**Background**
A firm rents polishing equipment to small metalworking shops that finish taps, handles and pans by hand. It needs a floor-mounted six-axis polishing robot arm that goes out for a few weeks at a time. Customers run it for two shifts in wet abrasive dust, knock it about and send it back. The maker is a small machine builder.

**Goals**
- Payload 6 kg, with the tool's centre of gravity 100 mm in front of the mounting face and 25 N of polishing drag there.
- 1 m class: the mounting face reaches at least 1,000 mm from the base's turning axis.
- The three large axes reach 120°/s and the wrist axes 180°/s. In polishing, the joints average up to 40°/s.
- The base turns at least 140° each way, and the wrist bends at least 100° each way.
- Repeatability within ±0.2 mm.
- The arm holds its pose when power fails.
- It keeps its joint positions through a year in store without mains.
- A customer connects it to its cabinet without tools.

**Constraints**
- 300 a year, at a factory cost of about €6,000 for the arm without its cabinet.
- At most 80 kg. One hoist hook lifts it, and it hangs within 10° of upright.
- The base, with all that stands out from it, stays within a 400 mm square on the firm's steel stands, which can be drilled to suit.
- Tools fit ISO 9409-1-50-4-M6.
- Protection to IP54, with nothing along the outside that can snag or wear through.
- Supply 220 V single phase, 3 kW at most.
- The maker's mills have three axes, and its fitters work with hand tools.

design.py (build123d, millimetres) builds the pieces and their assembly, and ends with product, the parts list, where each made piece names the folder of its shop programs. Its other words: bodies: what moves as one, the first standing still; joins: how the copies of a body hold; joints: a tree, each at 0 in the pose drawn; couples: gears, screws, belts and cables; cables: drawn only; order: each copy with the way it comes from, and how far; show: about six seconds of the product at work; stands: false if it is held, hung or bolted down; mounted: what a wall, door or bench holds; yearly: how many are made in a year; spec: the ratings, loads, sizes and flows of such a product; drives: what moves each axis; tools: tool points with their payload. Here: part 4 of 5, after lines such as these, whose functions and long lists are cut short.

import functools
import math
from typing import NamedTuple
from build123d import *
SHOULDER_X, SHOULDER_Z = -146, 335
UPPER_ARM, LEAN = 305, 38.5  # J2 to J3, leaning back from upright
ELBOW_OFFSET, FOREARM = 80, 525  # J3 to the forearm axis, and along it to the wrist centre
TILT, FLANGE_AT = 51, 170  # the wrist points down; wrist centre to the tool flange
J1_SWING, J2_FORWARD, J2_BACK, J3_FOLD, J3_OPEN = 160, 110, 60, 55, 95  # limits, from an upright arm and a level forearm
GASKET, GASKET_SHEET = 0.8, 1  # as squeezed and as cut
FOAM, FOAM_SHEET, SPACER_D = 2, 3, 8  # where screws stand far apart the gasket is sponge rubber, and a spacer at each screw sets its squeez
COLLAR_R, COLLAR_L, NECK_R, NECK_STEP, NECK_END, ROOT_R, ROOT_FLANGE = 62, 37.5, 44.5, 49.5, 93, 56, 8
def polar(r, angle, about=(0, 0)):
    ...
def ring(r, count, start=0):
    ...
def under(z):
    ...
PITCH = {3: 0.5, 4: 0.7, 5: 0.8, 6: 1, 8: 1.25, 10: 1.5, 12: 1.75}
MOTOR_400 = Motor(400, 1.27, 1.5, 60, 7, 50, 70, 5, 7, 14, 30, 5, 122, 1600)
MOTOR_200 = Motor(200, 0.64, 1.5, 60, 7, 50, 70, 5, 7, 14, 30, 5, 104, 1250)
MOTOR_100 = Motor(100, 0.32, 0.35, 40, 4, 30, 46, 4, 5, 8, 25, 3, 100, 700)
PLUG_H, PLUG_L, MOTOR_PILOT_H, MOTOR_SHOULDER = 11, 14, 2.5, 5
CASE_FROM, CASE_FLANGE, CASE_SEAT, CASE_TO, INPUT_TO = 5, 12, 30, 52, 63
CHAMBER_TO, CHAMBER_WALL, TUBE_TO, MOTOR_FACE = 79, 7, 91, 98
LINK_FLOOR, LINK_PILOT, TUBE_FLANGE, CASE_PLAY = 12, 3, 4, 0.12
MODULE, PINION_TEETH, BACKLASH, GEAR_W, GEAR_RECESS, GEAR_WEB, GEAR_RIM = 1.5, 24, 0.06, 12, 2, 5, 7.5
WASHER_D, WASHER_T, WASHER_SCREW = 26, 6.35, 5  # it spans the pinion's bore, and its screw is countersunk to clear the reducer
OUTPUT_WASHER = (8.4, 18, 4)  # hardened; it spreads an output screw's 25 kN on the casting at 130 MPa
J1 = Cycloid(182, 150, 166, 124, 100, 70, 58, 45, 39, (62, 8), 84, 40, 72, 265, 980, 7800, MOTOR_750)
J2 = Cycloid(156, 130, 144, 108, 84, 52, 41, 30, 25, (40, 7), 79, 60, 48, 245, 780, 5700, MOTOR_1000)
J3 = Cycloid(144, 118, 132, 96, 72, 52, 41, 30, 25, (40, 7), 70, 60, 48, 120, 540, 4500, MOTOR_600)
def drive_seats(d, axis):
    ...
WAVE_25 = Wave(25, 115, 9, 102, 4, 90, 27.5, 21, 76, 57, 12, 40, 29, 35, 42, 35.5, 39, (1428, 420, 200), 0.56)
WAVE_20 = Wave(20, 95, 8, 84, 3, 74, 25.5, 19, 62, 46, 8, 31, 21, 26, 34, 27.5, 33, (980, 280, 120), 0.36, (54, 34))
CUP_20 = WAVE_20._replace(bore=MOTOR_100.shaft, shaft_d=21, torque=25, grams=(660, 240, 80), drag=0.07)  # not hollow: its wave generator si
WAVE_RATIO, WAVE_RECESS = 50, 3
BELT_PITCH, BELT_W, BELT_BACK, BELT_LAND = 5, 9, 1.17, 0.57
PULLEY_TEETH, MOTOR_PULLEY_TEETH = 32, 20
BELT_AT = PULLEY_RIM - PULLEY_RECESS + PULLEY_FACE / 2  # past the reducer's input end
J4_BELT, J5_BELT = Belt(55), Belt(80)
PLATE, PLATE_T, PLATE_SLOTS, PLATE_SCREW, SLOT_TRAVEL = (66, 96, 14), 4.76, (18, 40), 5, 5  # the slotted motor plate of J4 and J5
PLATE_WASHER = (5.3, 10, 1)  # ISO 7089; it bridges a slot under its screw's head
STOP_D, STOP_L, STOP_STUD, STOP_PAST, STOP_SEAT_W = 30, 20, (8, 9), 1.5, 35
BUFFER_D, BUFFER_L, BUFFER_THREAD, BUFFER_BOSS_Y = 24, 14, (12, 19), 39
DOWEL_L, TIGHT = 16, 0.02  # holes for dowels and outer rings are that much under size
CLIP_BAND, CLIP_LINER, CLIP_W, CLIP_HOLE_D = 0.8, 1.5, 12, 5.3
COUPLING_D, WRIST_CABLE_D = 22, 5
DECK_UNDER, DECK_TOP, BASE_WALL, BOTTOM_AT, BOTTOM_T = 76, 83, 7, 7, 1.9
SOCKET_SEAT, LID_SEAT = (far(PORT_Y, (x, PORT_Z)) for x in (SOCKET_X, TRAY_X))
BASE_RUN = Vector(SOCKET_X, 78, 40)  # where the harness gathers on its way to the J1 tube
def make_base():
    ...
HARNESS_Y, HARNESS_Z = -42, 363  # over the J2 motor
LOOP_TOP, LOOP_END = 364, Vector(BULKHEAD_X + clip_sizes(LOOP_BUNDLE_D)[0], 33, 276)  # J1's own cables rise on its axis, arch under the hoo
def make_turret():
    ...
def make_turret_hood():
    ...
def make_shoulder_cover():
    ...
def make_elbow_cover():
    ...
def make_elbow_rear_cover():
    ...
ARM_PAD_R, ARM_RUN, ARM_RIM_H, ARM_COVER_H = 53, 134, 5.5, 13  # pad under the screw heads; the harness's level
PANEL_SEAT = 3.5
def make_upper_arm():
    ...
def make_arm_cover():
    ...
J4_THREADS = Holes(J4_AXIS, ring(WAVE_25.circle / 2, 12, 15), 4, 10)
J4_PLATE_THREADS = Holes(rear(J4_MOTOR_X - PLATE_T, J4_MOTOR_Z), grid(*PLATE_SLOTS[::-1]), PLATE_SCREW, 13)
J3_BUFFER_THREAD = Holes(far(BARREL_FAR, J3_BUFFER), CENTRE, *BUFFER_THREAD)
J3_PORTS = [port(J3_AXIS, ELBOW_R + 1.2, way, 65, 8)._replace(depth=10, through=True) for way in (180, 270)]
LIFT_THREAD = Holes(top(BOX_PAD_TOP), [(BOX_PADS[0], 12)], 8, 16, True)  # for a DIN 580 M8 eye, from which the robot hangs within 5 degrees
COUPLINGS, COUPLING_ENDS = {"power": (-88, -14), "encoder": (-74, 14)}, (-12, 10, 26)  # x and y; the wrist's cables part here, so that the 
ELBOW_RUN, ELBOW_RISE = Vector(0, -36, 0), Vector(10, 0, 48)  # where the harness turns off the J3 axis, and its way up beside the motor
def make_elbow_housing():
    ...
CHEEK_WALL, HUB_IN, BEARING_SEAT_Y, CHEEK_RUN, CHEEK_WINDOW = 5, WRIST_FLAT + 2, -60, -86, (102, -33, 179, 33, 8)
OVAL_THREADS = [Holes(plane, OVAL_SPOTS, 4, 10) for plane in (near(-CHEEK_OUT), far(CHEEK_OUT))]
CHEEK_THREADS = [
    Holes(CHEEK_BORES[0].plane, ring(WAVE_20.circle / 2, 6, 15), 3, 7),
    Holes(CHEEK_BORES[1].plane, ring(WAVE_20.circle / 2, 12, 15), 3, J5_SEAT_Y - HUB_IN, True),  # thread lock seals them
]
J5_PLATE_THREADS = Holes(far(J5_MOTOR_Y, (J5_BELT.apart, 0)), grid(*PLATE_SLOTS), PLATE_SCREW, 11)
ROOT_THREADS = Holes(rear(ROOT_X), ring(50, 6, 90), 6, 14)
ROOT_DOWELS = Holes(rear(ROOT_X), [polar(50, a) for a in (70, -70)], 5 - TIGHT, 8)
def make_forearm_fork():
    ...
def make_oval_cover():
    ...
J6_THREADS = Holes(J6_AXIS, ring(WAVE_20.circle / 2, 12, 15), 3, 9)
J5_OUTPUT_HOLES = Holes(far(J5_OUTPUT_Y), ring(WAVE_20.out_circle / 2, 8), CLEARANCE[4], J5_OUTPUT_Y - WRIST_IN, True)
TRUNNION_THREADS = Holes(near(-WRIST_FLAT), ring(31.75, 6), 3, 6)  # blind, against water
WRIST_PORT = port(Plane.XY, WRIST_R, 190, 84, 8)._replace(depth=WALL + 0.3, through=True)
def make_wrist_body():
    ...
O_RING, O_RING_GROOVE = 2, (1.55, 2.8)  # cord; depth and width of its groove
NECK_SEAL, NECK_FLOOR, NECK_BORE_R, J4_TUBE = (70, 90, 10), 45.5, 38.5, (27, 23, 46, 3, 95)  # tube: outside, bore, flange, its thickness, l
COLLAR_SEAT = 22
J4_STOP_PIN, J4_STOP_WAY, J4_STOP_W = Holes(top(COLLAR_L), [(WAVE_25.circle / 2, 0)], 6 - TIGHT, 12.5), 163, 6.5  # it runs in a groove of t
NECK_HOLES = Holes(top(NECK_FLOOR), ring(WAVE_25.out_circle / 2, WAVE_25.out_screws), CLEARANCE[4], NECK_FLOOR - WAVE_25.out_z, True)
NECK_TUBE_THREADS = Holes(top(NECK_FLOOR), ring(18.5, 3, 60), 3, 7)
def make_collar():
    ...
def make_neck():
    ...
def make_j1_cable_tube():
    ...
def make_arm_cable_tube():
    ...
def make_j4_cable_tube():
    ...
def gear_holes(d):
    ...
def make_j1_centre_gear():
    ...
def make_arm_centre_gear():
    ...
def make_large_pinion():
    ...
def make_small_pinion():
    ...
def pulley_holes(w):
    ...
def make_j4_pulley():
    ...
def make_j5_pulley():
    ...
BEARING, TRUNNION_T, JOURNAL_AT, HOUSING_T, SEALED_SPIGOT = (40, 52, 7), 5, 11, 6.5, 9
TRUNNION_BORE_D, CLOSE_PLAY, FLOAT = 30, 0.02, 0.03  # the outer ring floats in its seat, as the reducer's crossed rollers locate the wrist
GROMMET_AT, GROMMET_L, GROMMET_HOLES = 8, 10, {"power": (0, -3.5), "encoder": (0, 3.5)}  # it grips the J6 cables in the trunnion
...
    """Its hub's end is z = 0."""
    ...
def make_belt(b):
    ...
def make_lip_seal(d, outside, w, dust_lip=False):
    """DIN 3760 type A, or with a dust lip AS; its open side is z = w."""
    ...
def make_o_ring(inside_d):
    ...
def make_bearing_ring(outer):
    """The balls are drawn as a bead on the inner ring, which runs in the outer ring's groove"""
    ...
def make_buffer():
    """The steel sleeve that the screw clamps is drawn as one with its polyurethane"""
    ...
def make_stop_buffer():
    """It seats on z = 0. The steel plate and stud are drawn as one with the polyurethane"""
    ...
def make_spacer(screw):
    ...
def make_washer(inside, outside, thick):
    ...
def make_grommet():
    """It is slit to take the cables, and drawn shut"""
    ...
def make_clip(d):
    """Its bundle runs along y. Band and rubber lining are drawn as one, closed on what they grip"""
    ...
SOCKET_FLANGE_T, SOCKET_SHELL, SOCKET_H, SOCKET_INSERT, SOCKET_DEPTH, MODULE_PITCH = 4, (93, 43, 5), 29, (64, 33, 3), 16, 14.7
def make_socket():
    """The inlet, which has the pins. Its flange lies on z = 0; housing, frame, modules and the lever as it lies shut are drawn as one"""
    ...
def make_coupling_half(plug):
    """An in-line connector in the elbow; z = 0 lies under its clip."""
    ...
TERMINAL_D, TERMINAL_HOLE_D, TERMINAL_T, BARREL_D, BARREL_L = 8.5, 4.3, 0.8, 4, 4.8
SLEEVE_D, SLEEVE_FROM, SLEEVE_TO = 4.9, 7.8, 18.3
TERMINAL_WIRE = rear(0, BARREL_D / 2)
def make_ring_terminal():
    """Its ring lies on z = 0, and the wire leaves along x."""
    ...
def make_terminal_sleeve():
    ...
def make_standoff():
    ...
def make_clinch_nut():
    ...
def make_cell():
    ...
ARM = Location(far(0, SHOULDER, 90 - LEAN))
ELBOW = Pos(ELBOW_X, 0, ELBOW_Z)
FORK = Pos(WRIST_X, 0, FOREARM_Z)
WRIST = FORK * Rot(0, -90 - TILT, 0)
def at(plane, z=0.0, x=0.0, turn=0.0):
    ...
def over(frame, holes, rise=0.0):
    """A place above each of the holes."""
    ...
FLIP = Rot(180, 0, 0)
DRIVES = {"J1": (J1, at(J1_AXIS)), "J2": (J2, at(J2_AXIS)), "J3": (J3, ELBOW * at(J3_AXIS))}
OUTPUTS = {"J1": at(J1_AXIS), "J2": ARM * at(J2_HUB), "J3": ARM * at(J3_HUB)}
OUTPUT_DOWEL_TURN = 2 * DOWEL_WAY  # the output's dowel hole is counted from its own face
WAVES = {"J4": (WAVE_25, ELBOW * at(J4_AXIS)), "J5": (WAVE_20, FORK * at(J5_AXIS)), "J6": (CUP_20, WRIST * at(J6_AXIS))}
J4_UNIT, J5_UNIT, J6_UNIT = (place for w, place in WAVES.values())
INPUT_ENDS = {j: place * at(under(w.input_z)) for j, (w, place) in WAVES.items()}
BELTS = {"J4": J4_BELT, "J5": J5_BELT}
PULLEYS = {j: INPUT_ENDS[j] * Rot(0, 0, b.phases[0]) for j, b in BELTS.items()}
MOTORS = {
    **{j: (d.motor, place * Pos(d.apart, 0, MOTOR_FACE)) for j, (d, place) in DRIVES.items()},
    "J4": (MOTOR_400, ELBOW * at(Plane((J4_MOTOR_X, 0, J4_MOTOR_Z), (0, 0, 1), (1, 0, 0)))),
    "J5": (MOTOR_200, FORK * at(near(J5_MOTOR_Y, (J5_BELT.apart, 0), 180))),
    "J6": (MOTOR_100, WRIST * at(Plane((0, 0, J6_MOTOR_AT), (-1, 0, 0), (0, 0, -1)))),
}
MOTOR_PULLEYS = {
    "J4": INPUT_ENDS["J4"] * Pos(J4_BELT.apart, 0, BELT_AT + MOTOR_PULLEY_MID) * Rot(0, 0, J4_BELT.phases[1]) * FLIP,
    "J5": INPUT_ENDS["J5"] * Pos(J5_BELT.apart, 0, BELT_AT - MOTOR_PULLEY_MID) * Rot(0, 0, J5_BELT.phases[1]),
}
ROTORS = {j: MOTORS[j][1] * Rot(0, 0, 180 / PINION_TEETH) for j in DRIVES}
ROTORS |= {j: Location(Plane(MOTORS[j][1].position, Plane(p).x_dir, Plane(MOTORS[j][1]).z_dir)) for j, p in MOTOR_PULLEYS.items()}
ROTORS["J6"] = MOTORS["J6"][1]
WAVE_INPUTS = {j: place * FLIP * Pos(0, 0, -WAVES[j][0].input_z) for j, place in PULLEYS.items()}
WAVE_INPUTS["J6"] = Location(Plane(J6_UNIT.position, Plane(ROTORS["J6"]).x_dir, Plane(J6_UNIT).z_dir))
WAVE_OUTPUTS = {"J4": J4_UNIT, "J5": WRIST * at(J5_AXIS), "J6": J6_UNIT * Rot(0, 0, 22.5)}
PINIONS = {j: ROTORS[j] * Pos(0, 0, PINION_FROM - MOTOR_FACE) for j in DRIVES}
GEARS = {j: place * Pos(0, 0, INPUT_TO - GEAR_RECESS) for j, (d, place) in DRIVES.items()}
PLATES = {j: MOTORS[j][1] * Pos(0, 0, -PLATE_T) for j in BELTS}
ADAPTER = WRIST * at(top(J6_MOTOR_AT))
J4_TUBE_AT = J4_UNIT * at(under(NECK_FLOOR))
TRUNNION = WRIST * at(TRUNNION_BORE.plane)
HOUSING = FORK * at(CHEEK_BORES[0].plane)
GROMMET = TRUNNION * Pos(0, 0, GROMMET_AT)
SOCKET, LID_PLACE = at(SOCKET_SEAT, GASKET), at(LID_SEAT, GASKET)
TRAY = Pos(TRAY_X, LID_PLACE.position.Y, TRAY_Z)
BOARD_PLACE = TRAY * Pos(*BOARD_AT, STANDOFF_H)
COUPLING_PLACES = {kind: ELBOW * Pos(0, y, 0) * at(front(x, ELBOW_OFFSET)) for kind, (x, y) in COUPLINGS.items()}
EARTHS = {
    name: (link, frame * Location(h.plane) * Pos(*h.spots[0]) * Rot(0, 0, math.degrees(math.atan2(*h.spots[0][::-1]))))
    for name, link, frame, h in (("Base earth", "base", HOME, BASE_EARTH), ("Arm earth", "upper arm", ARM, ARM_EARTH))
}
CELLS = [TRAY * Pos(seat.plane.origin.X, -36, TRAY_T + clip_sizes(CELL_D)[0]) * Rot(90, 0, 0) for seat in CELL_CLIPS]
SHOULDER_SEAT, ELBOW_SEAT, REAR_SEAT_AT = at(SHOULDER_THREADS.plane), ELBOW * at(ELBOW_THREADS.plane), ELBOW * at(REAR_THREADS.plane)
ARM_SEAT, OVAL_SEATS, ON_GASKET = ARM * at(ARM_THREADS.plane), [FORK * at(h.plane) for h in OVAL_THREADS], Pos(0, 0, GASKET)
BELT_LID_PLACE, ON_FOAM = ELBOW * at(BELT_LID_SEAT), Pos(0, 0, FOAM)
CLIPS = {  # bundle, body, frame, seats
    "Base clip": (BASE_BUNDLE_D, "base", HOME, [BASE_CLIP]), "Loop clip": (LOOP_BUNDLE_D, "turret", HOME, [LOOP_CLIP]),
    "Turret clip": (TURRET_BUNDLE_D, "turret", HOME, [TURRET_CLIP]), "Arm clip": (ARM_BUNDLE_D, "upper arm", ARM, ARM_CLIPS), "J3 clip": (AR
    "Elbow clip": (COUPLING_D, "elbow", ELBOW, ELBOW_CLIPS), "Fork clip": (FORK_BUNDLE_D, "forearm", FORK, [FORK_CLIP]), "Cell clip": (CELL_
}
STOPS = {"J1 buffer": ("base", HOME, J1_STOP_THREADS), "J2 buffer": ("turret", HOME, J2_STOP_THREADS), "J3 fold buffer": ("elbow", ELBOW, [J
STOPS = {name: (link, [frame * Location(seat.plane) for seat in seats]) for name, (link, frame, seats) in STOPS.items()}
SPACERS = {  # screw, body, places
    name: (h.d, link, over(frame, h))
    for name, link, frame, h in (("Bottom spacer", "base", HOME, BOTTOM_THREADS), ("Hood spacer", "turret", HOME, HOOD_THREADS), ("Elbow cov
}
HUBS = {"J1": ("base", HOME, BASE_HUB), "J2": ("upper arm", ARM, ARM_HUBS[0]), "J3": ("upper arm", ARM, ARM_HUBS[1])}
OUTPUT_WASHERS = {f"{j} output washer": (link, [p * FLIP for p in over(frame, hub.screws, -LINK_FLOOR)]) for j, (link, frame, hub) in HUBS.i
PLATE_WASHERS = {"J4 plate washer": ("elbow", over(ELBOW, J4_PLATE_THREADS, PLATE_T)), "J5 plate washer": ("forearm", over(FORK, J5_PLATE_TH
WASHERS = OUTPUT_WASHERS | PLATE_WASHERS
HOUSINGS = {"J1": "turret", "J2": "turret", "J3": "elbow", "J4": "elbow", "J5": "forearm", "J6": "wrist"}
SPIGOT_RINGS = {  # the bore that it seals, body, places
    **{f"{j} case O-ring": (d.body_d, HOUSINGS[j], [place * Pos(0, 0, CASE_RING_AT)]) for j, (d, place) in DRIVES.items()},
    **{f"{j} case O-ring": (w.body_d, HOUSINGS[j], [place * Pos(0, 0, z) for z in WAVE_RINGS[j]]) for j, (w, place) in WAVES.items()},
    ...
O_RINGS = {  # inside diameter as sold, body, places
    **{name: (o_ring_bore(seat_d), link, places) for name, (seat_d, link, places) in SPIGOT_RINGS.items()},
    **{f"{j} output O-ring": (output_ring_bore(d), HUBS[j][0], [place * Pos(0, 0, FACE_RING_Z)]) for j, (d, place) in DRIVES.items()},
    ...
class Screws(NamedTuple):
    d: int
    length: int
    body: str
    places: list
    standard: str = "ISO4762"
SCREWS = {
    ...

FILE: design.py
    "J3 grease plug": Screws(8, 8, "elbow", [p for h in J3_PORTS for p in over(ELBOW, h, -0.5)], "ISO4026"),
    "Lifting plug": Screws(LIFT_THREAD.d, 8, "elbow", over(ELBOW, LIFT_THREAD), "ISO4026"),
    "Collar screw": Screws(4, 30, "elbow", over(ELBOW, J4_THREADS, COLLAR_SEAT)),
    "J4 plate screw": Screws(5, 14, "elbow", over(ELBOW, J4_PLATE_THREADS, PLATE_T + PLATE_WASHER[2])),
    "J4 motor screw": Screws(5, 12, "elbow", over(PLATES["J4"], PLATE_THREADS, MOTOR_400.flange)),
    "Neck screw": Screws(4, 30, "forearm", over(J4_UNIT, NECK_HOLES)),
    "J4 tube screw": Screws(3, 8, "forearm", over(J4_UNIT, NECK_TUBE_THREADS, J4_TUBE[3])),
    "Root screw": Screws(6, 20, "forearm", over(FORK, ROOT_THREADS, ROOT_FLANGE)),
    "J5 housing screw": Screws(3, 14, "forearm", over(FORK, CHEEK_THREADS[1], WAVE_20.flange_t)),
    "Bearing housing screw": Screws(3, 12, "forearm", over(FORK, CHEEK_THREADS[0], HOUSING_T)),
    "J5 plate screw": Screws(5, 14, "forearm", over(FORK, J5_PLATE_THREADS, PLATE_T + PLATE_WASHER[2])),
    "J5 motor screw": Screws(5, 12, "forearm", over(PLATES["J5"], PLATE_THREADS, MOTOR_200.flange)),
    "Near cover screw": Screws(4, 12, "forearm", over(FORK, OVAL_THREADS[0], GASKET + PANEL_SEAT)),
    "Far cover screw": Screws(4, 12, "forearm", over(FORK, OVAL_THREADS[1], GASKET + PANEL_SEAT)),
    "J5 output screw": Screws(4, 14, "wrist", over(WAVE_OUTPUTS["J5"], wave_threads(WAVE_20)[1], J5_OUTPUT_HOLES.depth)),
    "Trunnion screw": Screws(3, 10, "wrist", over(WRIST, TRUNNION_THREADS, TRUNNION_T)),
    "Wrist plug": Screws(8, 8, "wrist", over(WRIST, WRIST_PORT, 1.2), "ISO4026"),
    "Adapter screw": Screws(3, 25, "wrist", over(ADAPTER, ADAPTER_HOLES)),
    "J6 motor screw": Screws(4, 12, "wrist", over(ADAPTER, ADAPTER_THREADS, MOTOR_100.flange)),
    "J6 shaft screw": Screws(3, 10, "J6 rotor", [WAVE_INPUTS["J6"] * Pos(0, 0, J6_SHAFT_END + GENERATOR_WEB)]),
    "Seal ring screw": Screws(3, 20, "wrist", over(WRIST, J6_THREADS, SEAL_RING_SEAT)),
    "End ring screw": Screws(3, 16, "wrist", over(J6_UNIT, END_RING_HOLES[1])),
    "Flange screw": Screws(4, 20, "flange", over(J6_UNIT, FLANGE_HOLES[1])),
}
for j, (d, place) in DRIVES.items():
    seats, (link, frame, hub) = drive_seats(d, Plane.XY), HUBS[j]
    SCREWS[f"{j} case screw"] = Screws(6, 30, HOUSINGS[j], over(place, seats.case, CASE_SEAT - CASE_FLANGE))
    SCREWS[f"{j} motor screw"] = Screws(d.motor.screw, 20 if d.motor.screw == 6 else 16, HOUSINGS[j], over(place, seats.motor, d.motor.flange))
    SCREWS[f"{j} output screw"] = Screws(8, 30, link, [p * Pos(0, 0, OUTPUT_WASHER[2]) for p in WASHERS[f"{j} output washer"][1]])
    SCREWS[f"{j} tube screw"] = Screws(4, 12, link, over(frame, hub.tube_screws, TUBE_FLANGE))
    SCREWS[f"{j} gear screw"] = Screws(4, 12, f"{j} input", over(GEARS[j], gear_holes(d)))
    SCREWS[f"{j} pinion screw"] = Screws(WASHER_SCREW, 55 - d.motor.shaft_l, f"{j} rotor", [PINIONS[j] * at(under(-WASHER_T))], "ISO10642")
for j in BELTS:
    w, m = WAVES[j][0], MOTORS[j][0]
    SCREWS[f"{j} pulley screw"] = Screws(3, 12, f"{j} input", over(PULLEYS[j], pulley_holes(w)))
    SCREWS[f"{j} set screw"] = Screws(4, 5, f"{j} rotor", over(MOTOR_PULLEYS[j], set_screw_thread(m), 5 - set_screw_thread(m).depth), "ISO4026")
for name, (link, place) in EARTHS.items():
    SCREWS[f"{name} screw"] = Screws(4, 6, link, [place * Pos(0, 0, TERMINAL_T)])
for name, (d, link, frame, seats) in CLIPS.items():
    SCREWS[f"{name} screw"] = Screws(5, 6 if name == "Cell clip" else 8, link, [p for seat in seats for p in over(frame, seat, 2 * CLIP_BAND)])


def screws(name):
    s = SCREWS[name]
    return [place * make_screw(s.standard, s.d, s.length) for place in s.places]


def o_rings(name):
    """A spigot's ring is drawn stretched on its groove's root."""
    inside_d, link, places = O_RINGS[name]
    fitted = SPIGOT_RINGS[name][0] - 2 * O_RING_GROOVE[0] if name in SPIGOT_RINGS else inside_d
    return [place * make_o_ring(fitted) for place in places]


def spacers(name):
    screw, link, places = SPACERS[name]
    return [place * make_spacer(screw) for place in places]


def washers(name):
    sizes = PLATE_WASHER if name in PLATE_WASHERS else OUTPUT_WASHER
    return [place * make_washer(*sizes) for place in WASHERS[name][1]]


def stops(name):
    return [place * make_stop_buffer() for place in STOPS[name][1]]


def clips(name):
    d, link, frame, seats = CLIPS[name]
    return [frame * Location(seat.plane) * make_clip(d) for seat in seats]


# ---------------------------------------------------------------- harness
def spot(frame, x, y, z):
    return (frame * Pos(x, y, z)).position


# The bundle's corners from the base to the elbow, each on its body
TRUNK = [
    ("base", BASE_RUN), ("base", Vector(0, 0, BASE_RUN.Z)), ("turret", Vector(0, 0, 250)),
    ("turret", Vector(-8, HARNESS_Y, 305)), ("turret", Vector(-8, HARNESS_Y, HARNESS_Z)), ("turret", Vector(-108, HARNESS_Y, HARNESS_Z)),
    ("turret", Vector(SHOULDER_X, HARNESS_Y, SHOULDER_Z)), ("upper arm", spot(ARM, 0, 0, ARM_RUN)), ("upper arm", spot(ARM, UPPER_ARM, 0, ARM_RUN)),
    ("elbow", spot(ELBOW, *ELBOW_RUN)), ("elbow", spot(ELBOW, *(ELBOW_RUN + ELBOW_RISE))), ("elbow", spot(ELBOW, -34, -28, ELBOW_OFFSET)),
]
# Each cable's seats in the bundle, as x and y where it rises through J1: packed in the base's clip, in the turret's, and in the arm's and J3's, where seven lie round one
ARM_RING = ring(5.76, 7)
SEATS = {
    "J1 power": [(3.8, 6.3)], "J1 encoder": [(-1.9, 8.1)],
    "J2 power": [(-5.9, -4.4), (-4, -4.9)], "J2 encoder": [(7.4, -3.8), (5.8, -4.6)],
    "J3 power": [(-1.4, 2.9), (0.4, 7.1), ARM_RING[1]], "J3 encoder": [(8.1, 2), (7.4, 0.1), ARM_RING[2]],
    "J4 power": [(-8.3, 1.1), (-7.4, 0.1), ARM_RING[3]], "J4 encoder": [(-1.3, -8.3), (1.5, -7.2), ARM_RING[5]],
    "J5 power": [(0, -3.4), (-2.5, 1.1), ARM_RING[4]], "J5 encoder": [(3.6, -7), (1.3, -2.2), ARM_RING[6]],
    "J6 power": [(-6.2, 5.6), (-4.7, 5.7), (0, 0)], "J6 encoder": [(3.4, 0.3), (3, 2.5), ARM_RING[0]],
    "Arm earth": [(-4.6, 0.6), (-7.8, 3.8), (-7, 6.4)],
}
SEAT_AT_CORNER = (0, 0, 0, 1, 1, 1, 1, 2, 2, 2, 2, 1)
COIL_ENTRY, COIL_FROM, COIL_STEP, COIL_R, COIL_WAY = ((293, 0, 0), (277, 10, 185), (241, 46, 250)), 224, 4, 38, 110  # x, radius and way of its corners
COIL = [*COIL_ENTRY, *((COIL_FROM - k * COIL_STEP, COIL_R, COIL_WAY - 90 * k) for k in range(7))]
FOREARM_WAY = [*(("elbow", spot(FORK, x, 0, 0)) for x in (384, 370)), *(("forearm", spot(FORK, x, *polar(r, way))) for x, r, way in COIL)]
# Past that clip J5's pair turns back to its motor. J6's goes round the J5 axis in an open loop, as a clock spring lies, to the grommet in the trunnion.
CHEEK_WAYS = {"J5": ((134, 0), (62, 0), (62, 39), (104, 39)), "J6": ((134, 0), (64, 0), (28, -33), (-31, -33), (-31, 35), (0, 35), (0, 0))}
BEND = 3.3  # radius, in cable diameters


def beside(route, offset):
    """The corners of a cable in a bundle; the offset holds along the bundle's second leg."""
    points = [p for body, p in route]
    ways = [(b - a).normalized() for a, b in zip(points, points[1:])]

    def carried(offset, way_in, way_out):
        mitre = way_in + way_out
        shift = offset - way_in * (offset.dot(mitre) / way_in.dot(mitre))
        return shift, shift - way_out * shift.dot(way_out)

    first, start = carried(offset, -ways[1], -ways[0])
    shifts = [start, first]
    for way_in, way_out in zip(ways[1:], ways[2:] + ways[-1:]):
        shift, offset = carried(offset, way_in, way_out)
        shifts.append(shift)
    return [(body, p + shift) for (body, p), shift in zip(route, shifts)]


def laid(corners_, d, finish):
    """A cable along its corners, each rounded."""
    ways = [(b[1] - a[1]).normalized() for a, b in zip(corners_, corners_[1:])]
    rows = [(*corners_[0], ways[0])]
    for (body, p), way_in, way_out in zip(corners_[1:], ways, ways[1:]):
        reach = BEND * d * math.tan(math.radians(way_in.get_angle(way_out)) / 2)
        rows += [(body, p - way_in * reach, way_in), (body, p + way_out * reach, way_out)] if reach > 1 else [(body, p, way_out)]
    rows.append((*corners_[-1], ways[-1]))
    return {"d": d, "finish": finish, "through": [[body, [round(c, 2) for c in p], [round(c, 3) for c in way]] for body, p, way in rows]}


def from_socket(kind, x, y):
    """The first two corners of a cable that leaves the inlet's back at x, y from the middle of its modules."""
    middle = {"power": -0.5, "encoder": 1.5}[kind] * MODULE_PITCH
    return [("base", spot(SOCKET, middle + x, y, -SOCKET_DEPTH - out)) for out in (0, 11)]


def in_bundle(kind, seats, last, on, body):
    """The corners from the inlet to 'on' mm past the bundle's corner 'last'."""
    bundle = [beside(TRUNK, Vector(*seats[: n + 1][-1]))[k] for k, n in enumerate(SEAT_AT_CORNER)]
    run, onward = ((bundle[k + 1][1] - bundle[k][1]).normalized() for k in (0, last))
    pin = Plane(SOCKET).to_local_coords(SOCKET.position + bundle[0][1] - BASE_RUN)
    return [*from_socket(kind, pin.X, pin.Y), ("base", bundle[0][1] - run * 2), *bundle[1 : last + 1], (body, bundle[last][1] + onward * on)]


def to_plug(j, kind, lead, entry):
    """The last corners of a cable: 'lead' is measured from the plug's side 'entry', in the motor's frame."""
    m, place = MOTORS[j]
    face = m.plug(kind) + Vector(entry[0] * PLUG_H / 2, entry[1] * m.frame / 9, entry[2] * PLUG_L / 2)
    return [(HOUSINGS[j], spot(place, *(face + Vector(p)))) for p in (*lead, (0, 0, 0))]


SHEATHS = {"power": "orange rubber", "encoder": "green rubber"}


def motor_cable(j, kind, d, last, on, lead, entry):
    return laid(in_bundle(kind, SEATS[f"{j} {kind}"], last, on, HOUSINGS[j]) + to_plug(j, kind, lead, entry), d, SHEATHS[kind])


def loop_cable(kind, d, aside, low, lead):
    """One of J1's pair, which twists over 0.5 m between the base's clip and the loop's. It lies 'aside' of the pair's middle, and past the clip goes down to 'low'."""
    high = LOOP_TOP + 2 * aside
    rise = in_bundle(kind, SEATS[f"J1 {kind}"], 1, high - BASE_RUN.Z, "turret")
    fall = [("turret", Vector(LOOP_END.X, LOOP_END.Y + aside, z)) for z in (high, low)]
    return laid(rise + fall + to_plug("J1", kind, lead, (0, 1, 0)), d, SHEATHS[kind])


def wrist_cable(j, kind, on, way, lead, entry, past=0):
    """Two lengths: from the inlet to its in-line connector, and from there to the motor. 'way' is where it lies round the J4 axis, and it first bends 'past' the grommet."""
    bundle = beside(FOREARM_WAY + [("forearm", spot(FORK, x, CHEEK_RUN, z)) for x, z in CHEEK_WAYS[j]], Vector(0, *polar(WRIST_CABLE_D * 0.71, way)))
    high, (start, joint, end) = math.copysign(0.52 * WRIST_CABLE_D, polar(1, way)[1]), COUPLING_ENDS
    behind, ahead = ([("elbow", spot(COUPLING_PLACES[kind], high, 0, z)) for z in levels] for levels in ((start - 14, start), (end, end + 5)))
    if j == "J6":
        bundle[-1:] = [("wrist", spot(GROMMET, *GROMMET_HOLES[kind], z)) for z in (GROMMET.position.Y - bundle[-1][1].Y, -past)]
    lengths = in_bundle(kind, SEATS[f"{j} {kind}"], 10, on, "elbow") + behind, ahead + bundle + to_plug(j, kind, lead, entry)
    return [laid(length, WRIST_CABLE_D, SHEATHS[kind]) for length in lengths]


def earth_lead(name, start, *lead):
    """A green and yellow 1.5 mm2 wire into its ring terminal; 'lead' is measured from the terminal's end."""
    link, place = EARTHS[name]
    return laid(start + [(link, spot(place, *(TERMINAL_WIRE.offset(SLEEVE_TO).origin + Vector(p)))) for p in (*lead, (0, 0, 0))], 2.4, "#9acd32 rubber")


def battery_lead(start, plug, *way):
    """A twin lead that comes down into one of the battery board's plugs."""
    points = [*start, *(spot(TRAY, *p) for p in way), *(spot(BOARD_PLACE, *BOARD_PLUGS[plug], BOARD[2] + high) for high in (19, 0))]
    return laid([("base", p) for p in points], 1.8, "red rubber")


if __name__ == "__main__":
    arm_gear, large_pinion, washer, arm_tube = make_arm_centre_gear(), make_large_pinion(), make_pinion_washer(), make_arm_cable_tube()
    oval_cover, oval_gasket, motor_plate = make_oval_cover(), make_oval_gasket(), make_belt_motor_plate()
    standoff, cell = make_standoff(), make_cell()
    clinch_nut, terminal, sleeve = make_clinch_nut(), make_ring_terminal(), make_terminal_sleeve()
    assembly = Compound(children=[
        make_base(),  # Base-1
        Pos(0, 0, BOTTOM_AT - FOAM_SHEET) * make_bottom_gasket(),  # Bottom gasket-1
        *spacers("Bottom spacer"),  # Bottom spacer
        Pos(0, 0, BOTTOM_AT - FOAM - BOTTOM_T) * make_bottom_plate(),  # Bottom plate-1
        at(SOCKET_SEAT) * make_socket_gasket(),  # Socket gasket-1
        SOCKET * make_socket(),  # Harness inlet-1
        *screws("J1 outlet plug"),  # J1 outlet plug
        LID_PLACE * Pos(0, 0, -GASKET) * make_lid_gasket(),  # Lid gasket-1
        LID_PLACE * make_battery_lid(),  # Battery lid-1
        *screws("Lid screw"),  # Lid screw
        TRAY * make_battery_tray(),  # Battery tray-1
        BOARD_PLACE * make_battery_board(),  # Battery board-1
        *[place * FLIP * standoff for place in over(TRAY, STANDOFF_HOLES)],  # Standoff
        *[place * clinch_nut for place in over(TRAY, CLINCH_HOLES)],  # Clinch nut
        *[place * cell for place in CELLS],  # Encoder cell
        *clips("Cell clip"),  # Cell clip
        *screws("Cell clip screw"),  # Cell clip screw
        *clips("Base clip"),  # Base clip
        *screws("Base clip screw"),  # Base clip screw
        EARTHS["Base earth"][1] * terminal,  # Base earth terminal-1
        EARTHS["Base earth"][1] * sleeve,  # Base earth sleeve-1
        *screws("Base earth screw"),  # Base earth screw
        *screws("Bottom screw"),  # Bottom screw
        *screws("Socket screw"),  # Socket screw
        *screws("Tray screw"),  # Tray screw
        *screws("Board screw"),  # Board screw
        Location() * make_turret(),  # Turret-1
        ON_FOAM * make_hood_gasket(),  # Hood gasket-1
        *spacers("Hood spacer"),  # Hood spacer
        ON_FOAM * make_turret_hood(),  # Turret hood-1
        SHOULDER_SEAT * make_shoulder_gasket(),  # Shoulder gasket-1
        SHOULDER_SEAT * ON_GASKET * make_shoulder_cover(),  # Shoulder cover-1
        *clips("Loop clip"),  # Loop clip
        *screws("Loop clip screw"),  # Loop clip screw
        *clips("Turret clip"),  # Turret clip
        *screws("Turret clip screw"),  # Turret clip screw
        *screws("Hood screw"),  # Hood screw
        *screws("Shoulder cover screw"),  # Shoulder cover screw
        *screws("J1 grease plug"),  # J1 grease plug
        *screws("J2 grease plug"),  # J2 grease plug
        DRIVES["J1"][1] * make_cycloid_case(J1),  # J1 reducer case-1
        OUTPUTS["J1"] * Rot(0, 0, OUTPUT_DOWEL_TURN) * make_cycloid_output(J1),  # J1 reducer output-1
        DRIVES["J1"][1] * make_cycloid_input(J1),  # J1 reducer input-1
        *o_rings("J1 case O-ring"),  # J1 case O-ring
        *o_rings("J1 output O-ring"),  # J1 output O-ring
        *o_rings("J1 tube O-ring"),  # J1 tube O-ring
        *o_rings("J1 motor O-ring"),  # J1 motor O-ring
        DRIVES["J1"][1] * at(under(CHAMBER_TO + J1.seal[1] + 0.5)) * make_lip_seal(J1.tube_d, *J1.seal),  # J1 lip seal-1
        GEARS["J1"] * make_j1_centre_gear(),  # J1 centre gear-1
        PINIONS["J1"] * large_pinion,  # Large pinion-1
        PINIONS["J1"] * Pos(0, 0, -WASHER_T) * washer,  # Pinion washer-1
        OUTPUTS["J1"] * Pos(0, 0, -LINK_FLOOR) * make_j1_cable_tube(),  # J1 cable tube-1
        over(HUBS["J1"][1], HUBS["J1"][2].dowel, -DOWEL_L / 2)[0] * make_dowel(6, DOWEL_L),  # Output dowel-1
        *stops("J1 buffer"),  # J1 buffer
        MOTORS["J1"][1] * make_motor_stator(MOTORS["J1"][0]),  # J1 motor stator-1
        MOTORS["J1"][1] * make_motor_brake(MOTORS["J1"][0]),  # J1 motor brake-1
        MOTORS["J1"][1] * make_motor_encoder(MOTORS["J1"][0]),  # J1 motor encoder-1
        ROTORS["J1"] * make_motor_rotor(MOTORS["J1"][0]),  # J1 motor rotor-1
        *screws("J1 motor screw"),  # J1 motor screw
        *screws("J1 case screw"),  # J1 case screw
        *washers("J1 output washer"),  # J1 output washer

        *screws("J1 output screw"),  # J1 output screw
        *screws("J1 tube screw"),  # J1 tube screw
        *screws("J1 gear screw"),  # J1 gear screw
        *screws("J1 pinion screw"),  # J1 pinion screw
        DRIVES["J2"][1] * make_cycloid_case(J2),  # J2 reducer case-1
        OUTPUTS["J2"] * Rot(0, 0, OUTPUT_DOWEL_TURN) * make_cycloid_output(J2),  # J2 reducer output-1
        DRIVES["J2"][1] * make_cycloid_input(J2),  # J2 reducer input-1
        *o_rings("J2 case O-ring"),  # J2 case O-ring
        *o_rings("J2 output O-ring"),  # J2 output O-ring
        *o_rings("J2 tube O-ring"),  # J2 tube O-ring
        *o_rings("J2 motor O-ring"),  # J2 motor O-ring
        DRIVES["J2"][1] * at(under(CHAMBER_TO + J2.seal[1] + 0.5)) * make_lip_seal(J2.tube_d, *J2.seal),  # J2 lip seal-1
        GEARS["J2"] * arm_gear,  # Arm centre gear-1
        PINIONS["J2"] * large_pinion,  # Large pinion-2
        PINIONS["J2"] * Pos(0, 0, -WASHER_T) * washer,  # Pinion washer-2
        OUTPUTS["J2"] * Pos(0, 0, -LINK_FLOOR) * arm_tube,  # Arm cable tube-1
        over(HUBS["J2"][1], HUBS["J2"][2].dowel, -DOWEL_L / 2)[0] * make_dowel(6, DOWEL_L),  # Output dowel-2
        *stops("J2 buffer"),  # J2 buffer
        MOTORS["J2"][1] * make_motor_stator(MOTORS["J2"][0]),  # J2 motor stator-1
        MOTORS["J2"][1] * make_motor_brake(MOTORS["J2"][0]),  # J2 motor brake-1
        MOTORS["J2"][1] * make_motor_encoder(MOTORS["J2"][0]),  # J2 motor encoder-1
        ROTORS["J2"] * make_motor_rotor(MOTORS["J2"][0]),  # J2 motor rotor-1
        *screws("J2 motor screw"),  # J2 motor screw
        *screws("J2 case screw"),  # J2 case screw
        *washers("J2 output washer"),  # J2 output washer
        *screws("J2 output screw"),  # J2 output screw
        *screws("J2 tube screw"),  # J2 tube screw
        *screws("J2 gear screw"),  # J2 gear screw
        *screws("J2 pinion screw"),  # J2 pinion screw
        ARM * make_upper_arm(),  # Upper arm-1
        ARM_SEAT * make_arm_gasket(),  # Arm gasket-1
        ARM_SEAT * ON_GASKET * make_arm_cover(),  # Arm cover-1
        *clips("Arm clip"),  # Arm clip
        *screws("Arm clip screw"),  # Arm clip screw
        EARTHS["Arm earth"][1] * terminal,  # Arm earth terminal-1
        EARTHS["Arm earth"][1] * sleeve,  # Arm earth sleeve-1
        *screws("Arm earth screw"),  # Arm earth screw
        *screws("Arm outlet plug"),  # Arm outlet plug
        *screws("Arm cover screw"),  # Arm cover screw
        ELBOW * make_elbow_housing(),  # Elbow housing-1
        ELBOW_SEAT * make_elbow_gasket(),  # Elbow gasket-1
        *spacers("Elbow cover spacer"),  # Elbow cover spacer
        ELBOW_SEAT * ON_FOAM * make_elbow_cover(),  # Elbow cover-1
        REAR_SEAT_AT * make_rear_gasket(),  # Rear gasket-1
        REAR_SEAT_AT * ON_GASKET * make_elbow_rear_cover(),  # Elbow rear cover-1
        *clips("J3 clip"),  # J3 clip
        *screws("J3 clip screw"),  # J3 clip screw
        *clips("Elbow clip"),  # Elbow clip
        *screws("Elbow clip screw"),  # Elbow clip screw
        COUPLING_PLACES["power"] * make_coupling_half(False),  # In-line power socket-1
        COUPLING_PLACES["power"] * make_coupling_half(True),  # In-line power plug-1
        COUPLING_PLACES["encoder"] * make_coupling_half(False),  # In-line encoder socket-1
        COUPLING_PLACES["encoder"] * make_coupling_half(True),  # In-line encoder plug-1
        BELT_LID_PLACE * make_belt_lid_gasket(),  # Belt lid gasket-1
        BELT_LID_PLACE * ON_GASKET * make_belt_lid(),  # Belt lid-1
        *screws("Belt lid screw"),  # Belt lid screw
        *screws("Elbow cover screw"),  # Elbow cover screw
        *screws("Rear cover screw"),  # Rear cover screw
        *screws("J3 grease plug"),  # J3 grease plug
        *screws("Lifting plug"),  # Lifting plug
        DRIVES["J3"][1] * make_cycloid_case(J3),  # J3 reducer case-1
        OUTPUTS["J3"] * Rot(0, 0, OUTPUT_DOWEL_TURN) * make_cycloid_output(J3),  # J3 reducer output-1
        DRIVES["J3"][1] * make_cycloid_input(J3),  # J3 reducer input-1
        *o_rings("J3 case O-ring"),  # J3 case O-ring
        *o_rings("J3 output O-ring"),  # J3 output O-ring
        *o_rings("J3 tube O-ring"),  # J3 tube O-ring
        *o_rings("J3 motor O-ring"),  # J3 motor O-ring
        DRIVES["J3"][1] * at(under(CHAMBER_TO + J3.seal[1] + 0.5)) * make_lip_seal(J3.tube_d, *J3.seal),  # J3 lip seal-1
        GEARS["J3"] * arm_gear,  # Arm centre gear-2
        PINIONS["J3"] * make_small_pinion(),  # Small pinion-1
        PINIONS["J3"] * Pos(0, 0, -WASHER_T) * washer,  # Pinion washer-3
        OUTPUTS["J3"] * Pos(0, 0, -LINK_FLOOR) * arm_tube,  # Arm cable tube-2
        over(HUBS["J3"][1], HUBS["J3"][2].dowel, -DOWEL_L / 2)[0] * make_dowel(6, DOWEL_L),  # Output dowel-3
        over(ELBOW, J3_BUFFER_THREAD)[0] * make_buffer(),  # J3 buffer-1
        *stops("J3 fold buffer"),  # J3 fold buffer
        MOTORS["J3"][1] * make_motor_stator(MOTORS["J3"][0]),  # J3 motor stator-1
        MOTORS["J3"][1] * make_motor_brake(MOTORS["J3"][0]),  # J3 motor brake-1
        MOTORS["J3"][1] * make_motor_encoder(MOTORS["J3"][0]),  # J3 motor encoder-1
        ROTORS["J3"] * make_motor_rotor(MOTORS["J3"][0]),  # J3 motor rotor-1
        *screws("J3 motor screw"),  # J3 motor screw
        *screws("J3 case screw"),  # J3 case screw
        *washers("J3 output washer"),  # J3 output washer
        *screws("J3 output screw"),  # J3 output screw
        *screws("J3 tube screw"),  # J3 tube screw
        *screws("J3 gear screw"),  # J3 gear screw
        *screws("J3 pinion screw"),  # J3 pinion screw
        *screws("J3 buffer screw"),  # J3 buffer screw
        J4_UNIT * make_wave_housing(WAVE_25),  # J4 reducer housing-1
        *o_rings("J4 case O-ring"),  # J4 case O-ring
        WAVE_OUTPUTS["J4"] * make_wave_output(WAVE_25),  # J4 reducer output-1
        WAVE_INPUTS["J4"] * make_wave_input(WAVE_25),  # J4 reducer input-1
        MOTORS["J4"][1] * make_motor_stator(MOTORS["J4"][0]),  # J4 motor stator-1
        MOTORS["J4"][1] * make_motor_brake(MOTORS["J4"][0]),  # J4 motor brake-1
        MOTORS["J4"][1] * make_motor_encoder(MOTORS["J4"][0]),  # J4 motor encoder-1
        ROTORS["J4"] * make_motor_rotor(MOTORS["J4"][0]),  # J4 motor rotor-1
        *screws("J4 motor screw"),  # J4 motor screw
        PULLEYS["J4"] * make_j4_pulley(),  # J4 pulley-1
        MOTOR_PULLEYS["J4"] * make_motor_pulley(MOTORS["J4"][0]),  # J4 motor pulley-1
        INPUT_ENDS["J4"] * Pos(0, 0, BELT_AT) * make_belt(J4_BELT),  # J4 belt-1
        PLATES["J4"] * motor_plate,  # Belt motor plate-1
        *screws("J4 pulley screw"),  # J4 pulley screw
        *screws("J4 set screw"),  # J4 set screw
        *washers("J4 plate washer"),  # J4 plate washer
        *screws("J4 plate screw"),  # J4 plate screw
        J4_UNIT * make_collar(),  # Collar-1
        J4_UNIT * at(under(COLLAR_L - 0.5)) * make_lip_seal(*NECK_SEAL, dust_lip=True),  # J4 lip seal-1
        over(J4_UNIT, J4_STOP_PIN, 0.5 - J4_STOP_PIN.depth)[0] * make_dowel(6, DOWEL_L),  # J4 stop pin-1
        J4_UNIT * make_neck(),  # Neck-1
        *o_rings("Neck O-ring"),  # Neck O-ring
        J4_TUBE_AT * make_j4_cable_tube(),  # J4 cable tube-1
        *screws("Collar screw"),  # Collar screw
        *screws("Neck screw"),  # Neck screw
        *screws("J4 tube screw"),  # J4 tube screw
        *screws("Root screw"),  # Root screw
        FORK * make_forearm_fork(),  # Forearm fork-1
        *[place * make_dowel(5, 26) for place in over(FORK, ROOT_DOWELS, -ROOT_DOWELS.depth + 0.5)],  # Root dowel
        *[place * oval_gasket for place in OVAL_SEATS],  # Oval gasket
        *[place * ON_GASKET * oval_cover for place in OVAL_SEATS],  # Oval cover
        *clips("Fork clip"),  # Fork clip
        *screws("Fork clip screw"),  # Fork clip screw
        *screws("Near cover screw"),  # Near cover screw
        *screws("Far cover screw"),  # Far cover screw
        J5_UNIT * make_wave_housing(WAVE_20),  # J5 reducer housing-1
        *o_rings("J5 case O-ring"),  # J5 case O-ring
        *o_rings("J5 output O-ring"),  # J5 output O-ring
        WAVE_OUTPUTS["J5"] * make_wave_output(WAVE_20),  # J5 reducer output-1
        WAVE_INPUTS["J5"] * make_wave_input(WAVE_20),  # J5 reducer input-1
        MOTORS["J5"][1] * make_motor_stator(MOTORS["J5"][0]),  # J5 motor stator-1
        MOTORS["J5"][1] * make_motor_brake(MOTORS["J5"][0]),  # J5 motor brake-1
        MOTORS["J5"][1] * make_motor_encoder(MOTORS["J5"][0]),  # J5 motor encoder-1
        ROTORS["J5"] * make_motor_rotor(MOTORS["J5"][0]),  # J5 motor rotor-1
        *screws("J5 motor screw"),  # J5 motor screw
        PULLEYS["J5"] * make_j5_pulley(),  # J5 pulley-1
        MOTOR_PULLEYS["J5"] * make_motor_pulley(MOTORS["J5"][0]),  # J5 motor pulley-1
        INPUT_ENDS["J5"] * Pos(0, 0, BELT_AT) * make_belt(J5_BELT),  # J5 belt-1
        PLATES["J5"] * motor_plate,  # Belt motor plate-2
        *screws("J5 pulley screw"),  # J5 pulley screw
        *screws("J5 set screw"),  # J5 set screw
        *washers("J5 plate washer"),  # J5 plate washer
        *screws("J5 plate screw"),  # J5 plate screw
        HOUSING * make_bearing_housing(),  # Bearing housing-1
        *o_rings("Housing O-ring"),  # Housing O-ring
        TRUNNION * Pos(0, 0, JOURNAL_AT) * make_bearing_ring(True),  # Wrist bearing outer ring-1
        TRUNNION * Pos(0, 0, JOURNAL_AT) * make_bearing_ring(False),  # Wrist bearing inner ring-1
        TRUNNION * make_trunnion(),  # Trunnion-1
        *o_rings("Trunnion O-ring"),  # Trunnion O-ring
        GROMMET * make_grommet(),  # Wrist grommet-1
        *screws("J5 housing screw"),  # J5 housing screw
        *screws("J5 output screw"),  # J5 output screw
        *screws("Bearing housing screw"),  # Bearing housing screw
        *screws("Trunnion screw"),  # Trunnion screw
        WRIST * make_wrist_body(),  # Wrist body-1
        J6_UNIT * make_wave_housing(CUP_20),  # J6 reducer housing-1
        *o_rings("J6 case O-ring"),  # J6 case O-ring
        *o_rings("J6 output O-ring"),  # J6 output O-ring
        *o_rings("J6 inner O-ring"),  # J6 inner O-ring
        WAVE_OUTPUTS["J6"] * make_wave_output(CUP_20),  # J6 reducer output-1
        WAVE_INPUTS["J6"] * make_cup_generator(),  # J6 reducer input-1
        MOTORS["J6"][1] * make_motor_stator(MOTORS["J6"][0]),  # J6 motor stator-1
        MOTORS["J6"][1] * make_motor_brake(MOTORS["J6"][0]),  # J6 motor brake-1
        MOTORS["J6"][1] * make_motor_encoder(MOTORS["J6"][0]),  # J6 motor encoder-1
        ROTORS["J6"] * make_motor_rotor(MOTORS["J6"][0]),  # J6 motor rotor-1
        *screws("J6 motor screw"),  # J6 motor screw
        ADAPTER * make_j6_motor_adapter(),  # J6 motor adapter-1
        *o_rings("J6 adapter O-ring"),  # J6 adapter O-ring
        *o_rings("J6 motor O-ring"),  # J6 motor O-ring
        J6_UNIT * make_seal_ring(),  # Seal ring-1
        J6_UNIT * make_end_ring(),  # End ring-1
        J6_UNIT * at(under(FLANGE_SEAL_AT)) * make_lip_seal(*FLANGE_SEAL, dust_lip=True),  # J6 lip seal-1
        J6_UNIT * make_tool_flange(),  # Tool flange-1
        *screws("Wrist plug"),  # Wrist plug
        *screws("Adapter screw"),  # Adapter screw
        *screws("J6 shaft screw"),  # J6 shaft screw
        *screws("Seal ring screw"),  # Seal ring screw
        *screws("End ring screw"),  # End ring screw
        *screws("Flange screw"),  # Flange screw
    ])

# ---------------------------------------------------------------- product
ORANGE, A356, AL6061 = "#f79b30 paint", "aluminium A356", "aluminium 6061-T6"
MADE = {
    **dict.fromkeys(["Base", "Turret", "Turret hood", "Shoulder cover", "Upper arm", "Arm cover", "Elbow housing", "Elbow cover", "Elbow rear cover", "Forearm fork", "Oval cover", "Wrist body"], (A356, ORANGE)),
    **dict.fromkeys(["Collar", "Neck", "Seal ring"], (AL6061, ORANGE)),
    **dict.fromkeys(["J1 cable tube", "Arm cable tube", "J4 cable tube", "J4 pulley", "J5 pulley", "Trunnion", "Bearing housing", "J6 motor adapter"], (AL6061, "anodised aluminium")),
    **dict.fromkeys(["J1 centre gear", "Arm centre gear", "Large pinion", "Small pinion"], ("case-hardening steel 16MnCr5", "steel")),
    **dict.fromkeys(["Belt motor plate", "Battery tray"], ("mild steel S235", "zinc steel")), "Pinion washer": ("structural steel S355", "zinc steel"),
    **dict.fromkeys(["Shoulder gasket", "Rear gasket", "Arm gasket", "Oval gasket", "Socket gasket", "Lid gasket", "Belt lid gasket"], ("rubber NBR", "black rubber")),
    **dict.fromkeys(["Elbow gasket", "Hood gasket", "Bottom gasket"], ("foam", "black rubber")),  # closed-cell NBR sponge
    "End ring": (AL6061, "#1b1918 paint"), "Belt lid": ("aluminium 5052-H32", ORANGE),
    **dict.fromkeys(["Bottom plate", "Battery lid"], ("aluminium 5052-H32", "aluminium")),
    "Tool flange": ("steel C45", "blackened steel"), "Battery board": ("FR4", "green plastic"),
}


def threads(*rows):
    ends = [(h, h.plane.from_local_coords((*p, 0)), h.plane.from_local_coords((*p, -h.depth))) for h in rows for p in h.spots]
    return [{"male": False, "d": h.d, "pitch": PITCH[h.d], "from": list(a), "to": list(b)} for h, a, b in ends]


def bought(name, material, finish, grams, *tapped):
    return {"bought": name, "material": material, "finish": finish, "grams": round(grams, 1)} | ({"threads": threads(*tapped)} if tapped else {})


def lip_seal(d, outside, w, kind="A"):
    return bought(f"rotary shaft seal {d} x {outside} x {w}, type {kind}, nbr", "rubber NBR", "black rubber", 0.0016 * w * (outside**2 - d**2))


PIECES = {name: {"folder": name.lower().replace(" ", "_"), "material": material, "finish": finish} for name, (material, finish) in MADE.items()}
PIECES |= {name: {"bought": f"{s.standard} M{s.d}x{s.length}", "finish": "blackened steel"} for name, s in SCREWS.items()}
PIECES |= {name: bought(f"cushioned loop clamp {int(c[0])} mm, {CLIP_W} wide, steel and rubber, M5", "steel", "zinc steel", 3 + c[0] / 3) for name, c in CLIPS.items()}
PIECES |= {name: {"bought": f"ORING {inside_d}x{O_RING}", "material": "rubber NBR"} for name, (inside_d, link, places) in O_RINGS.items()}
PIECES |= {name: bought(f"spacer sleeve {SPACER_D} x {row[0] + 0.3} x {FOAM}, steel", "steel", "zinc steel", 0.5) for name, row in SPACERS.items()}
PIECES |= dict.fromkeys(PLATE_WASHERS, {"bought": f"ISO7089 M{PLATE_SCREW}"})
PIECES |= dict.fromkeys(OUTPUT_WASHERS, bought("hardened washer {} x {} x {}, 45 HRC".format(*OUTPUT_WASHER), "alloy steel", "blackened steel", 6.2))
STUD = {"threads": [{"male": True, "d": STOP_STUD[0], "pitch": PITCH[STOP_STUD[0]], "from": [0, 0, 0], "to": [0, 0, -STOP_STUD[1]]}]}
PIECES |= {name: bought(f"polyurethane stop buffer {STOP_D} x {STOP_L}, 90 Shore A, on a steel plate with an M{STOP_STUD[0]} stud", "polyurethane", "#c8401e plastic", 30) | STUD for name in STOPS}
for j, (m, place) in MOTORS.items():
    unit = f"AC servo motor {m.watts} W, 220 V, {m.torque} N m, 3000 rpm, frame {m.frame}, 24 V brake {m.brake} N m, 17-bit absolute encoder, shaft seal"
    PIECES[f"{j} motor stator"] = bought(unit, "steel", "black paint", 0.5 * m.grams)
    PIECES[f"{j} motor rotor"] = bought(unit, "steel", "bright steel", 0.22 * m.grams, shaft_thread(m))
    PIECES[f"{j} motor brake"] = bought(unit, "steel", "grey steel", 0.22 * m.grams)
    PIECES[f"{j} motor encoder"] = bought(unit, "PA6-GF30", "#a01818 plastic", 0.06 * m.grams)
for j, (d, place) in DRIVES.items():
    unit = f"cycloidal reducer, hollow, flange {d.flange_d}, {d.ratio} to 1, {d.torque} N m at 15 rpm, with angular contact main bearings for {d.moment} N m tilting moment"
    PIECES[f"{j} reducer case"] = bought(unit, "alloy steel", "grey steel", 0.42 * d.grams)
    PIECES[f"{j} reducer output"] = bought(unit, "alloy steel", "bright steel", 0.5 * d.grams, cycloid_threads(d)[0])
    PIECES[f"{j} reducer input"] = bought(unit, "alloy steel", "bright steel", 0.08 * d.grams, cycloid_threads(d)[1])
    PIECES[f"{j} lip seal"] = lip_seal(d.tube_d, *d.seal)
for j, (w, place) in WAVES.items():
    build = "hollow unit" if j in BELTS else "cup unit with an Oldham coupling, size"
    unit = f"strain wave reducer, {build} {w.size}, {WAVE_RATIO} to 1, {w.torque} N m, bore {w.bore}, crossed roller output bearing"
    for part, finish, grams, tapped in zip(("housing", "output", "input"), ("grey steel", "bright steel", "bright steel"), w.grams, wave_threads(w)):
        PIECES[f"{j} reducer {part}"] = bought(unit, "alloy steel", finish, grams, *[tapped] * (j in BELTS or part != "input"))
for j, b in BELTS.items():
    m = MOTORS[j][0]
    PIECES[f"{j} belt"] = bought(f"timing belt HTD 5M, 5 mm pitch, {BELT_W} wide, endless, {b.teeth * BELT_PITCH} long, {b.teeth} teeth", "rubber", "black rubber", b.teeth / 6) | {"flexible": True}
    PIECES[f"{j} motor pulley"] = bought(f"timing pulley HTD 5M, {MOTOR_PULLEY_TEETH} teeth, {BELT_W} mm belt, bore {m.shaft}, keyway", "aluminium 6061", "aluminium", 30, set_screw_thread(m))
PIECES |= {
    "J4 lip seal": lip_seal(*NECK_SEAL, "AS"), "J6 lip seal": lip_seal(*FLANGE_SEAL, "AS"),
    "J4 stop pin": {"bought": f"ISO2338 6x{DOWEL_L}"},
    "Output dowel": {"bought": f"ISO2338 6x{DOWEL_L}"}, "Root dowel": {"bought": "ISO2338 5x26", "finish": "blackened steel"},
    "Wrist bearing outer ring": bought("thin section ball bearing 6808 2RS C3, 40 x 52 x 7, sealed", "bearing steel", "ground steel", 17),
    "Wrist bearing inner ring": bought("thin section ball bearing 6808 2RS C3, 40 x 52 x 7, sealed", "bearing steel", "ground steel", 15),
    "Harness inlet": bought("heavy-duty modular connector size 16B, bulkhead housing with lever, IP65, male: 20 pins 16 A 500 V, 12 pins 10 A 250 V, 20 shielded pins, leading earth", "aluminium", "grey paint", 330),
    **dict.fromkeys(["In-line power socket", "In-line power plug"], bought("in-line connector, round, metal shell, latching, 12 pins, 630 V, 5 A, leading earth", "zinc", "nickel", 32)),
    **dict.fromkeys(["In-line encoder socket", "In-line encoder plug"], bought("in-line connector, round, metal shell that carries the shields, latching, 17 pins, 60 V", "zinc", "nickel", 32)),
    "Wrist grommet": bought(f"split cable grommet {TRUNNION_BORE_D} x {GROMMET_L}, for two cables of {WRIST_CABLE_D}, nbr", "rubber NBR", "black rubber", 8),
    "J3 buffer": bought(f"polyurethane stop buffer {BUFFER_D} x {BUFFER_L}, on a steel sleeve", "polyurethane", "#c8401e plastic", 13),
    **{f"{name} {part}": bought("crimp ring terminal M4, blue, 1.5-2.5 mm2", *sold) for name in EARTHS for part, *sold in (("terminal", "copper, tinned", "tin", 0.74), ("sleeve", "pvc", "blue plastic", 0.09))},
    "Encoder cell": bought("lithium primary cell ER14505, 3.6 V, 2.6 Ah, with lead and plug", "steel", "#6a3fa0 plastic", 19),
    "Standoff": {"bought": f"STANDOFF M3x{STANDOFF_H}"}, "Clinch nut": {"bought": "CLINCH M5"},
}
COUNTS = {name: len(s.places) for name, s in SCREWS.items()} | {name: len(row[-1]) for name, row in (CLIPS | O_RINGS | SPACERS | STOPS | WASHERS).items()}


def copies(name, count=None):
    return [f"{name}-{k + 1}" for k in range(count or COUNTS.get(name, 1))]


def ones(*names):
    return [c for name in names for c in copies(name)]


GEAR_OF = {"J1": "J1 centre gear-1", "J2": "Arm centre gear-1", "J3": "Arm centre gear-2"}
PINION_OF = {"J1": "Large pinion-1", "J2": "Large pinion-2", "J3": "Small pinion-1"}
TUBE_OF = {"J1": "J1 cable tube-1", "J2": "Arm cable tube-1", "J3": "Arm cable tube-2"}
PLATE_OF = {"J4": "Belt motor plate-1", "J5": "Belt motor plate-2"}
COUPLING_HALVES = [f"In-line {kind} {half}" for kind in COUPLINGS for half in ("socket", "plug")]
BODIES = {
    "base": ones("Base", "J1 reducer output"),
    "turret": ones("Turret", "Hood gasket", "Turret hood", "Shoulder gasket", "Shoulder cover"),
    "upper arm": ones("Upper arm", "Arm gasket", "Arm cover", "Arm earth terminal", "Arm earth sleeve", "J2 reducer output", "J3 reducer output") + copies("Arm cable tube", 2) + ["Output dowel-2", "Output dowel-3"],
    "elbow": ones("Elbow housing", "Elbow gasket", "Elbow cover", "Rear gasket", "Elbow rear cover", "J3 buffer", "Collar", "J4 lip seal", "J4 stop pin", "Belt lid gasket", "Belt lid", *COUPLING_HALVES),
    "forearm": ones("Forearm fork", "Neck", "J4 cable tube", "J4 reducer output", "Bearing housing", "Wrist bearing outer ring") + [c for n in ("Root dowel", "Oval gasket", "Oval cover") for c in copies(n, 2)],
    "wrist": ones("Wrist body", "J5 reducer output", "Trunnion", "Wrist bearing inner ring", "Wrist grommet", "J6 motor adapter", "Seal ring", "End ring", "J6 lip seal"),
    "flange": ones("Tool flange", "J6 reducer output"),
}
for j, link in HOUSINGS.items():
    BODIES[link] += ones(f"{j} motor stator", f"{j} motor brake", f"{j} motor encoder")
    BODIES[f"{j} rotor"] = ones(f"{j} motor rotor")
    if j in DRIVES:
        BODIES[link] += ones(f"{j} reducer case", f"{j} lip seal")
        BODIES[f"{j} rotor"] += [PINION_OF[j], f"Pinion washer-{j[1]}"]
        BODIES[f"{j} input"] = [f"{j} reducer input-1", GEAR_OF[j]]
    elif j in BELTS:
        BODIES[link] += ones(f"{j} reducer housing", f"{j} belt") + [PLATE_OF[j]]
        BODIES[f"{j} rotor"] += ones(f"{j} motor pulley")
        BODIES[f"{j} input"] = ones(f"{j} reducer input", f"{j} pulley")
    else:
        BODIES[link] += ones(f"{j} reducer housing")
        BODIES[f"{j} rotor"] += ones(f"{j} reducer input")
for name, s in SCREWS.items():
    BODIES[s.body] += copies(name)
for name, row in (CLIPS | O_RINGS | SPACERS).items():
    BODIES[row[1]] += copies(name)
for name, (link, places) in (STOPS | WASHERS).items():
    BODIES[link] += copies(name)


def way(place):
    return [round(c, 6) for c in Plane(place).z_dir]


def hinge(name, on, moves, place, axis, limits=None):
    return {"name": name, "type": "hinge", "on": on, "moves": moves, "at": list(place.position), "axis": axis} | ({"range": limits} if limits else {})


# Ranges count from the pose as drawn. Where J2 and J3 together would bring the forearm to the base or the floor, only the controller stops them.
JOINTS = [
    hinge("J1", "base", "turret", DRIVES["J1"][1], [0, 0, 1], [-J1_SWING, J1_SWING]),
    hinge("J2", "turret", "upper arm", DRIVES["J2"][1], [0, 1, 0], [-J2_FORWARD - LEAN, J2_BACK - LEAN]),
    hinge("J3", "upper arm", "elbow", DRIVES["J3"][1], [0, 1, 0], [LEAN - J3_FOLD, LEAN + J3_OPEN]),
    hinge("J4", "elbow", "forearm", J4_UNIT, way(J4_UNIT), [-160, 160]),
    hinge("J5", "forearm", "wrist", FORK, [0, 1, 0], [TILT - 120, TILT + 120]),
    hinge("J6", "wrist", "flange", J6_UNIT, way(J6_UNIT), [-360, 360]),
]
COUPLES = []
for joint in JOINTS[:6]:
    j, axis = joint["name"], joint["axis"]
    JOINTS.append(hinge(f"{j} rotor", HOUSINGS[j], f"{j} rotor", MOTORS[j][1], axis))
    first = f"{j} rotor" if j == "J6" else f"{j} input"
    ratio = DRIVES[j][0].ratio if j in DRIVES else WAVE_RATIO
    sense = 1 if HOUSINGS[j] == joint["moves"] else -1  # each reducer reverses; at J1 and J3 its case turns and its output stands
    COUPLES.append({"follows": first, "drive": j, "ratio": sense * ratio, "between": ones(f"{j} reducer input", f"{j} reducer output"), "unit": True})
    if j in DRIVES:
        JOINTS.append(hinge(first, HOUSINGS[j], first, GEARS[j], axis))
        COUPLES.append({"follows": f"{j} rotor", "drive": first, "ratio": -DRIVES[j][0].teeth / PINION_TEETH, "between": [PINION_OF[j], GEAR_OF[j]]})
    elif j in BELTS:
        JOINTS.append(hinge(first, HOUSINGS[j], first, PULLEYS[j], axis))
        COUPLES.append({"follows": f"{j} rotor", "drive": first, "between": ones(f"{j} motor pulley", f"{j} pulley"), "belt": f"{j} belt-1"})


def put(names, source, travel=60):
    names = [names] if isinstance(names, str) else names
    return {"put": [c for n in names for c in ([n] if n[0] == "@" or n.rpartition("-")[2].isdigit() else copies(n))], "from": list(source), "travel": travel}


def first(*names):
    return {"put": ones(*names)}


def drive_in(name, travel=None):
    s = SCREWS[name]
    if len({tuple(way(p)) for p in s.places}) > 1:
        return [put(c, way(p), s.length + 8) for c, p in zip(copies(name), s.places)]
    return [put(name, way(s.places[0]), travel or s.length + 8)]


def side_in(name, axis_at):
    """Screws that come in from the side, toward the middle of their circle, before they are driven."""
    s = SCREWS[name]
    outs = [(Plane(p).z_dir, p.position - Vector(axis_at)) for p in s.places]
    return [{"put": [c], "path": [list(up * (s.length + 3)), list((out - up * out.dot(up)).normalized() * 90)]} for c, (up, out) in zip(copies(name), outs)]


def stretch_on(name):
    return {"put": copies(name), "in_place": "opened"}


def back(place):
    return [-c for c in way(place)]


def clip_on(name):
    return [put(name, way(SCREWS[f"{name} screw"].places[0]), 30), *drive_in(f"{name} screw")]


def stops_on(name):
    return [put(c, way(place), 15) for c, place in zip(copies(name), STOPS[name][1])]


def earth_on(name):
    return [put([f"{name} terminal", f"{name} sleeve"], way(EARTHS[name][1]), 80), *drive_in(f"{name} screw")]


def motor_unit(j):
    return [f"{j} motor {part}" for part in ("stator", "rotor", "brake", "encoder")]


def wave_unit(j):
    face_rings = [put(name, way(WAVES[j][1]), 10) for name in (f"{j} output O-ring", f"{j} inner O-ring") if name in O_RINGS]
    return [first(f"{j} reducer housing", f"{j} reducer output", f"{j} reducer input"), stretch_on(f"{j} case O-ring"), *face_rings]


def cycloid_groups(j):
    out, inward = back(DRIVES[j][1]), way(DRIVES[j][1])
    return [
        {"group": f"{j} reducer", "steps": [
            first(f"{j} reducer case", f"{j} reducer output", f"{j} reducer input"), stretch_on(f"{j} case O-ring"), put([f"{j} output O-ring", f"{j} tube O-ring"], out, 10),
            put(GEAR_OF[j], inward, 20), *drive_in(f"{j} gear screw"),
        ]},
        {"group": f"{j} motor", "steps": [first(*motor_unit(j)), put(PINION_OF[j], out, 45), put(f"Pinion washer-{j[1]}", out, 10), *drive_in(f"{j} pinion screw")]},
    ]


def cycloid_steps(j):
    out, inward = back(DRIVES[j][1]), way(DRIVES[j][1])
    return [
        put(f"{j} lip seal", out, 80), put(f"@{j} reducer", out, 90), *drive_in(f"{j} case screw"),
        put(f"{j} motor O-ring", inward, 280 if j == "J1" else 150), put(f"@{j} motor", inward, 280 if j == "J1" else 150), *drive_in(f"{j} motor screw"),
        *drive_in(f"{j} grease plug"),
    ]


def output_steps(j):
    out = back(DRIVES[j][1])
    return [put(f"{j} output washer", out, 20), *drive_in(f"{j} output screw"), put(TUBE_OF[j], out, 110), *drive_in(f"{j} tube screw")]
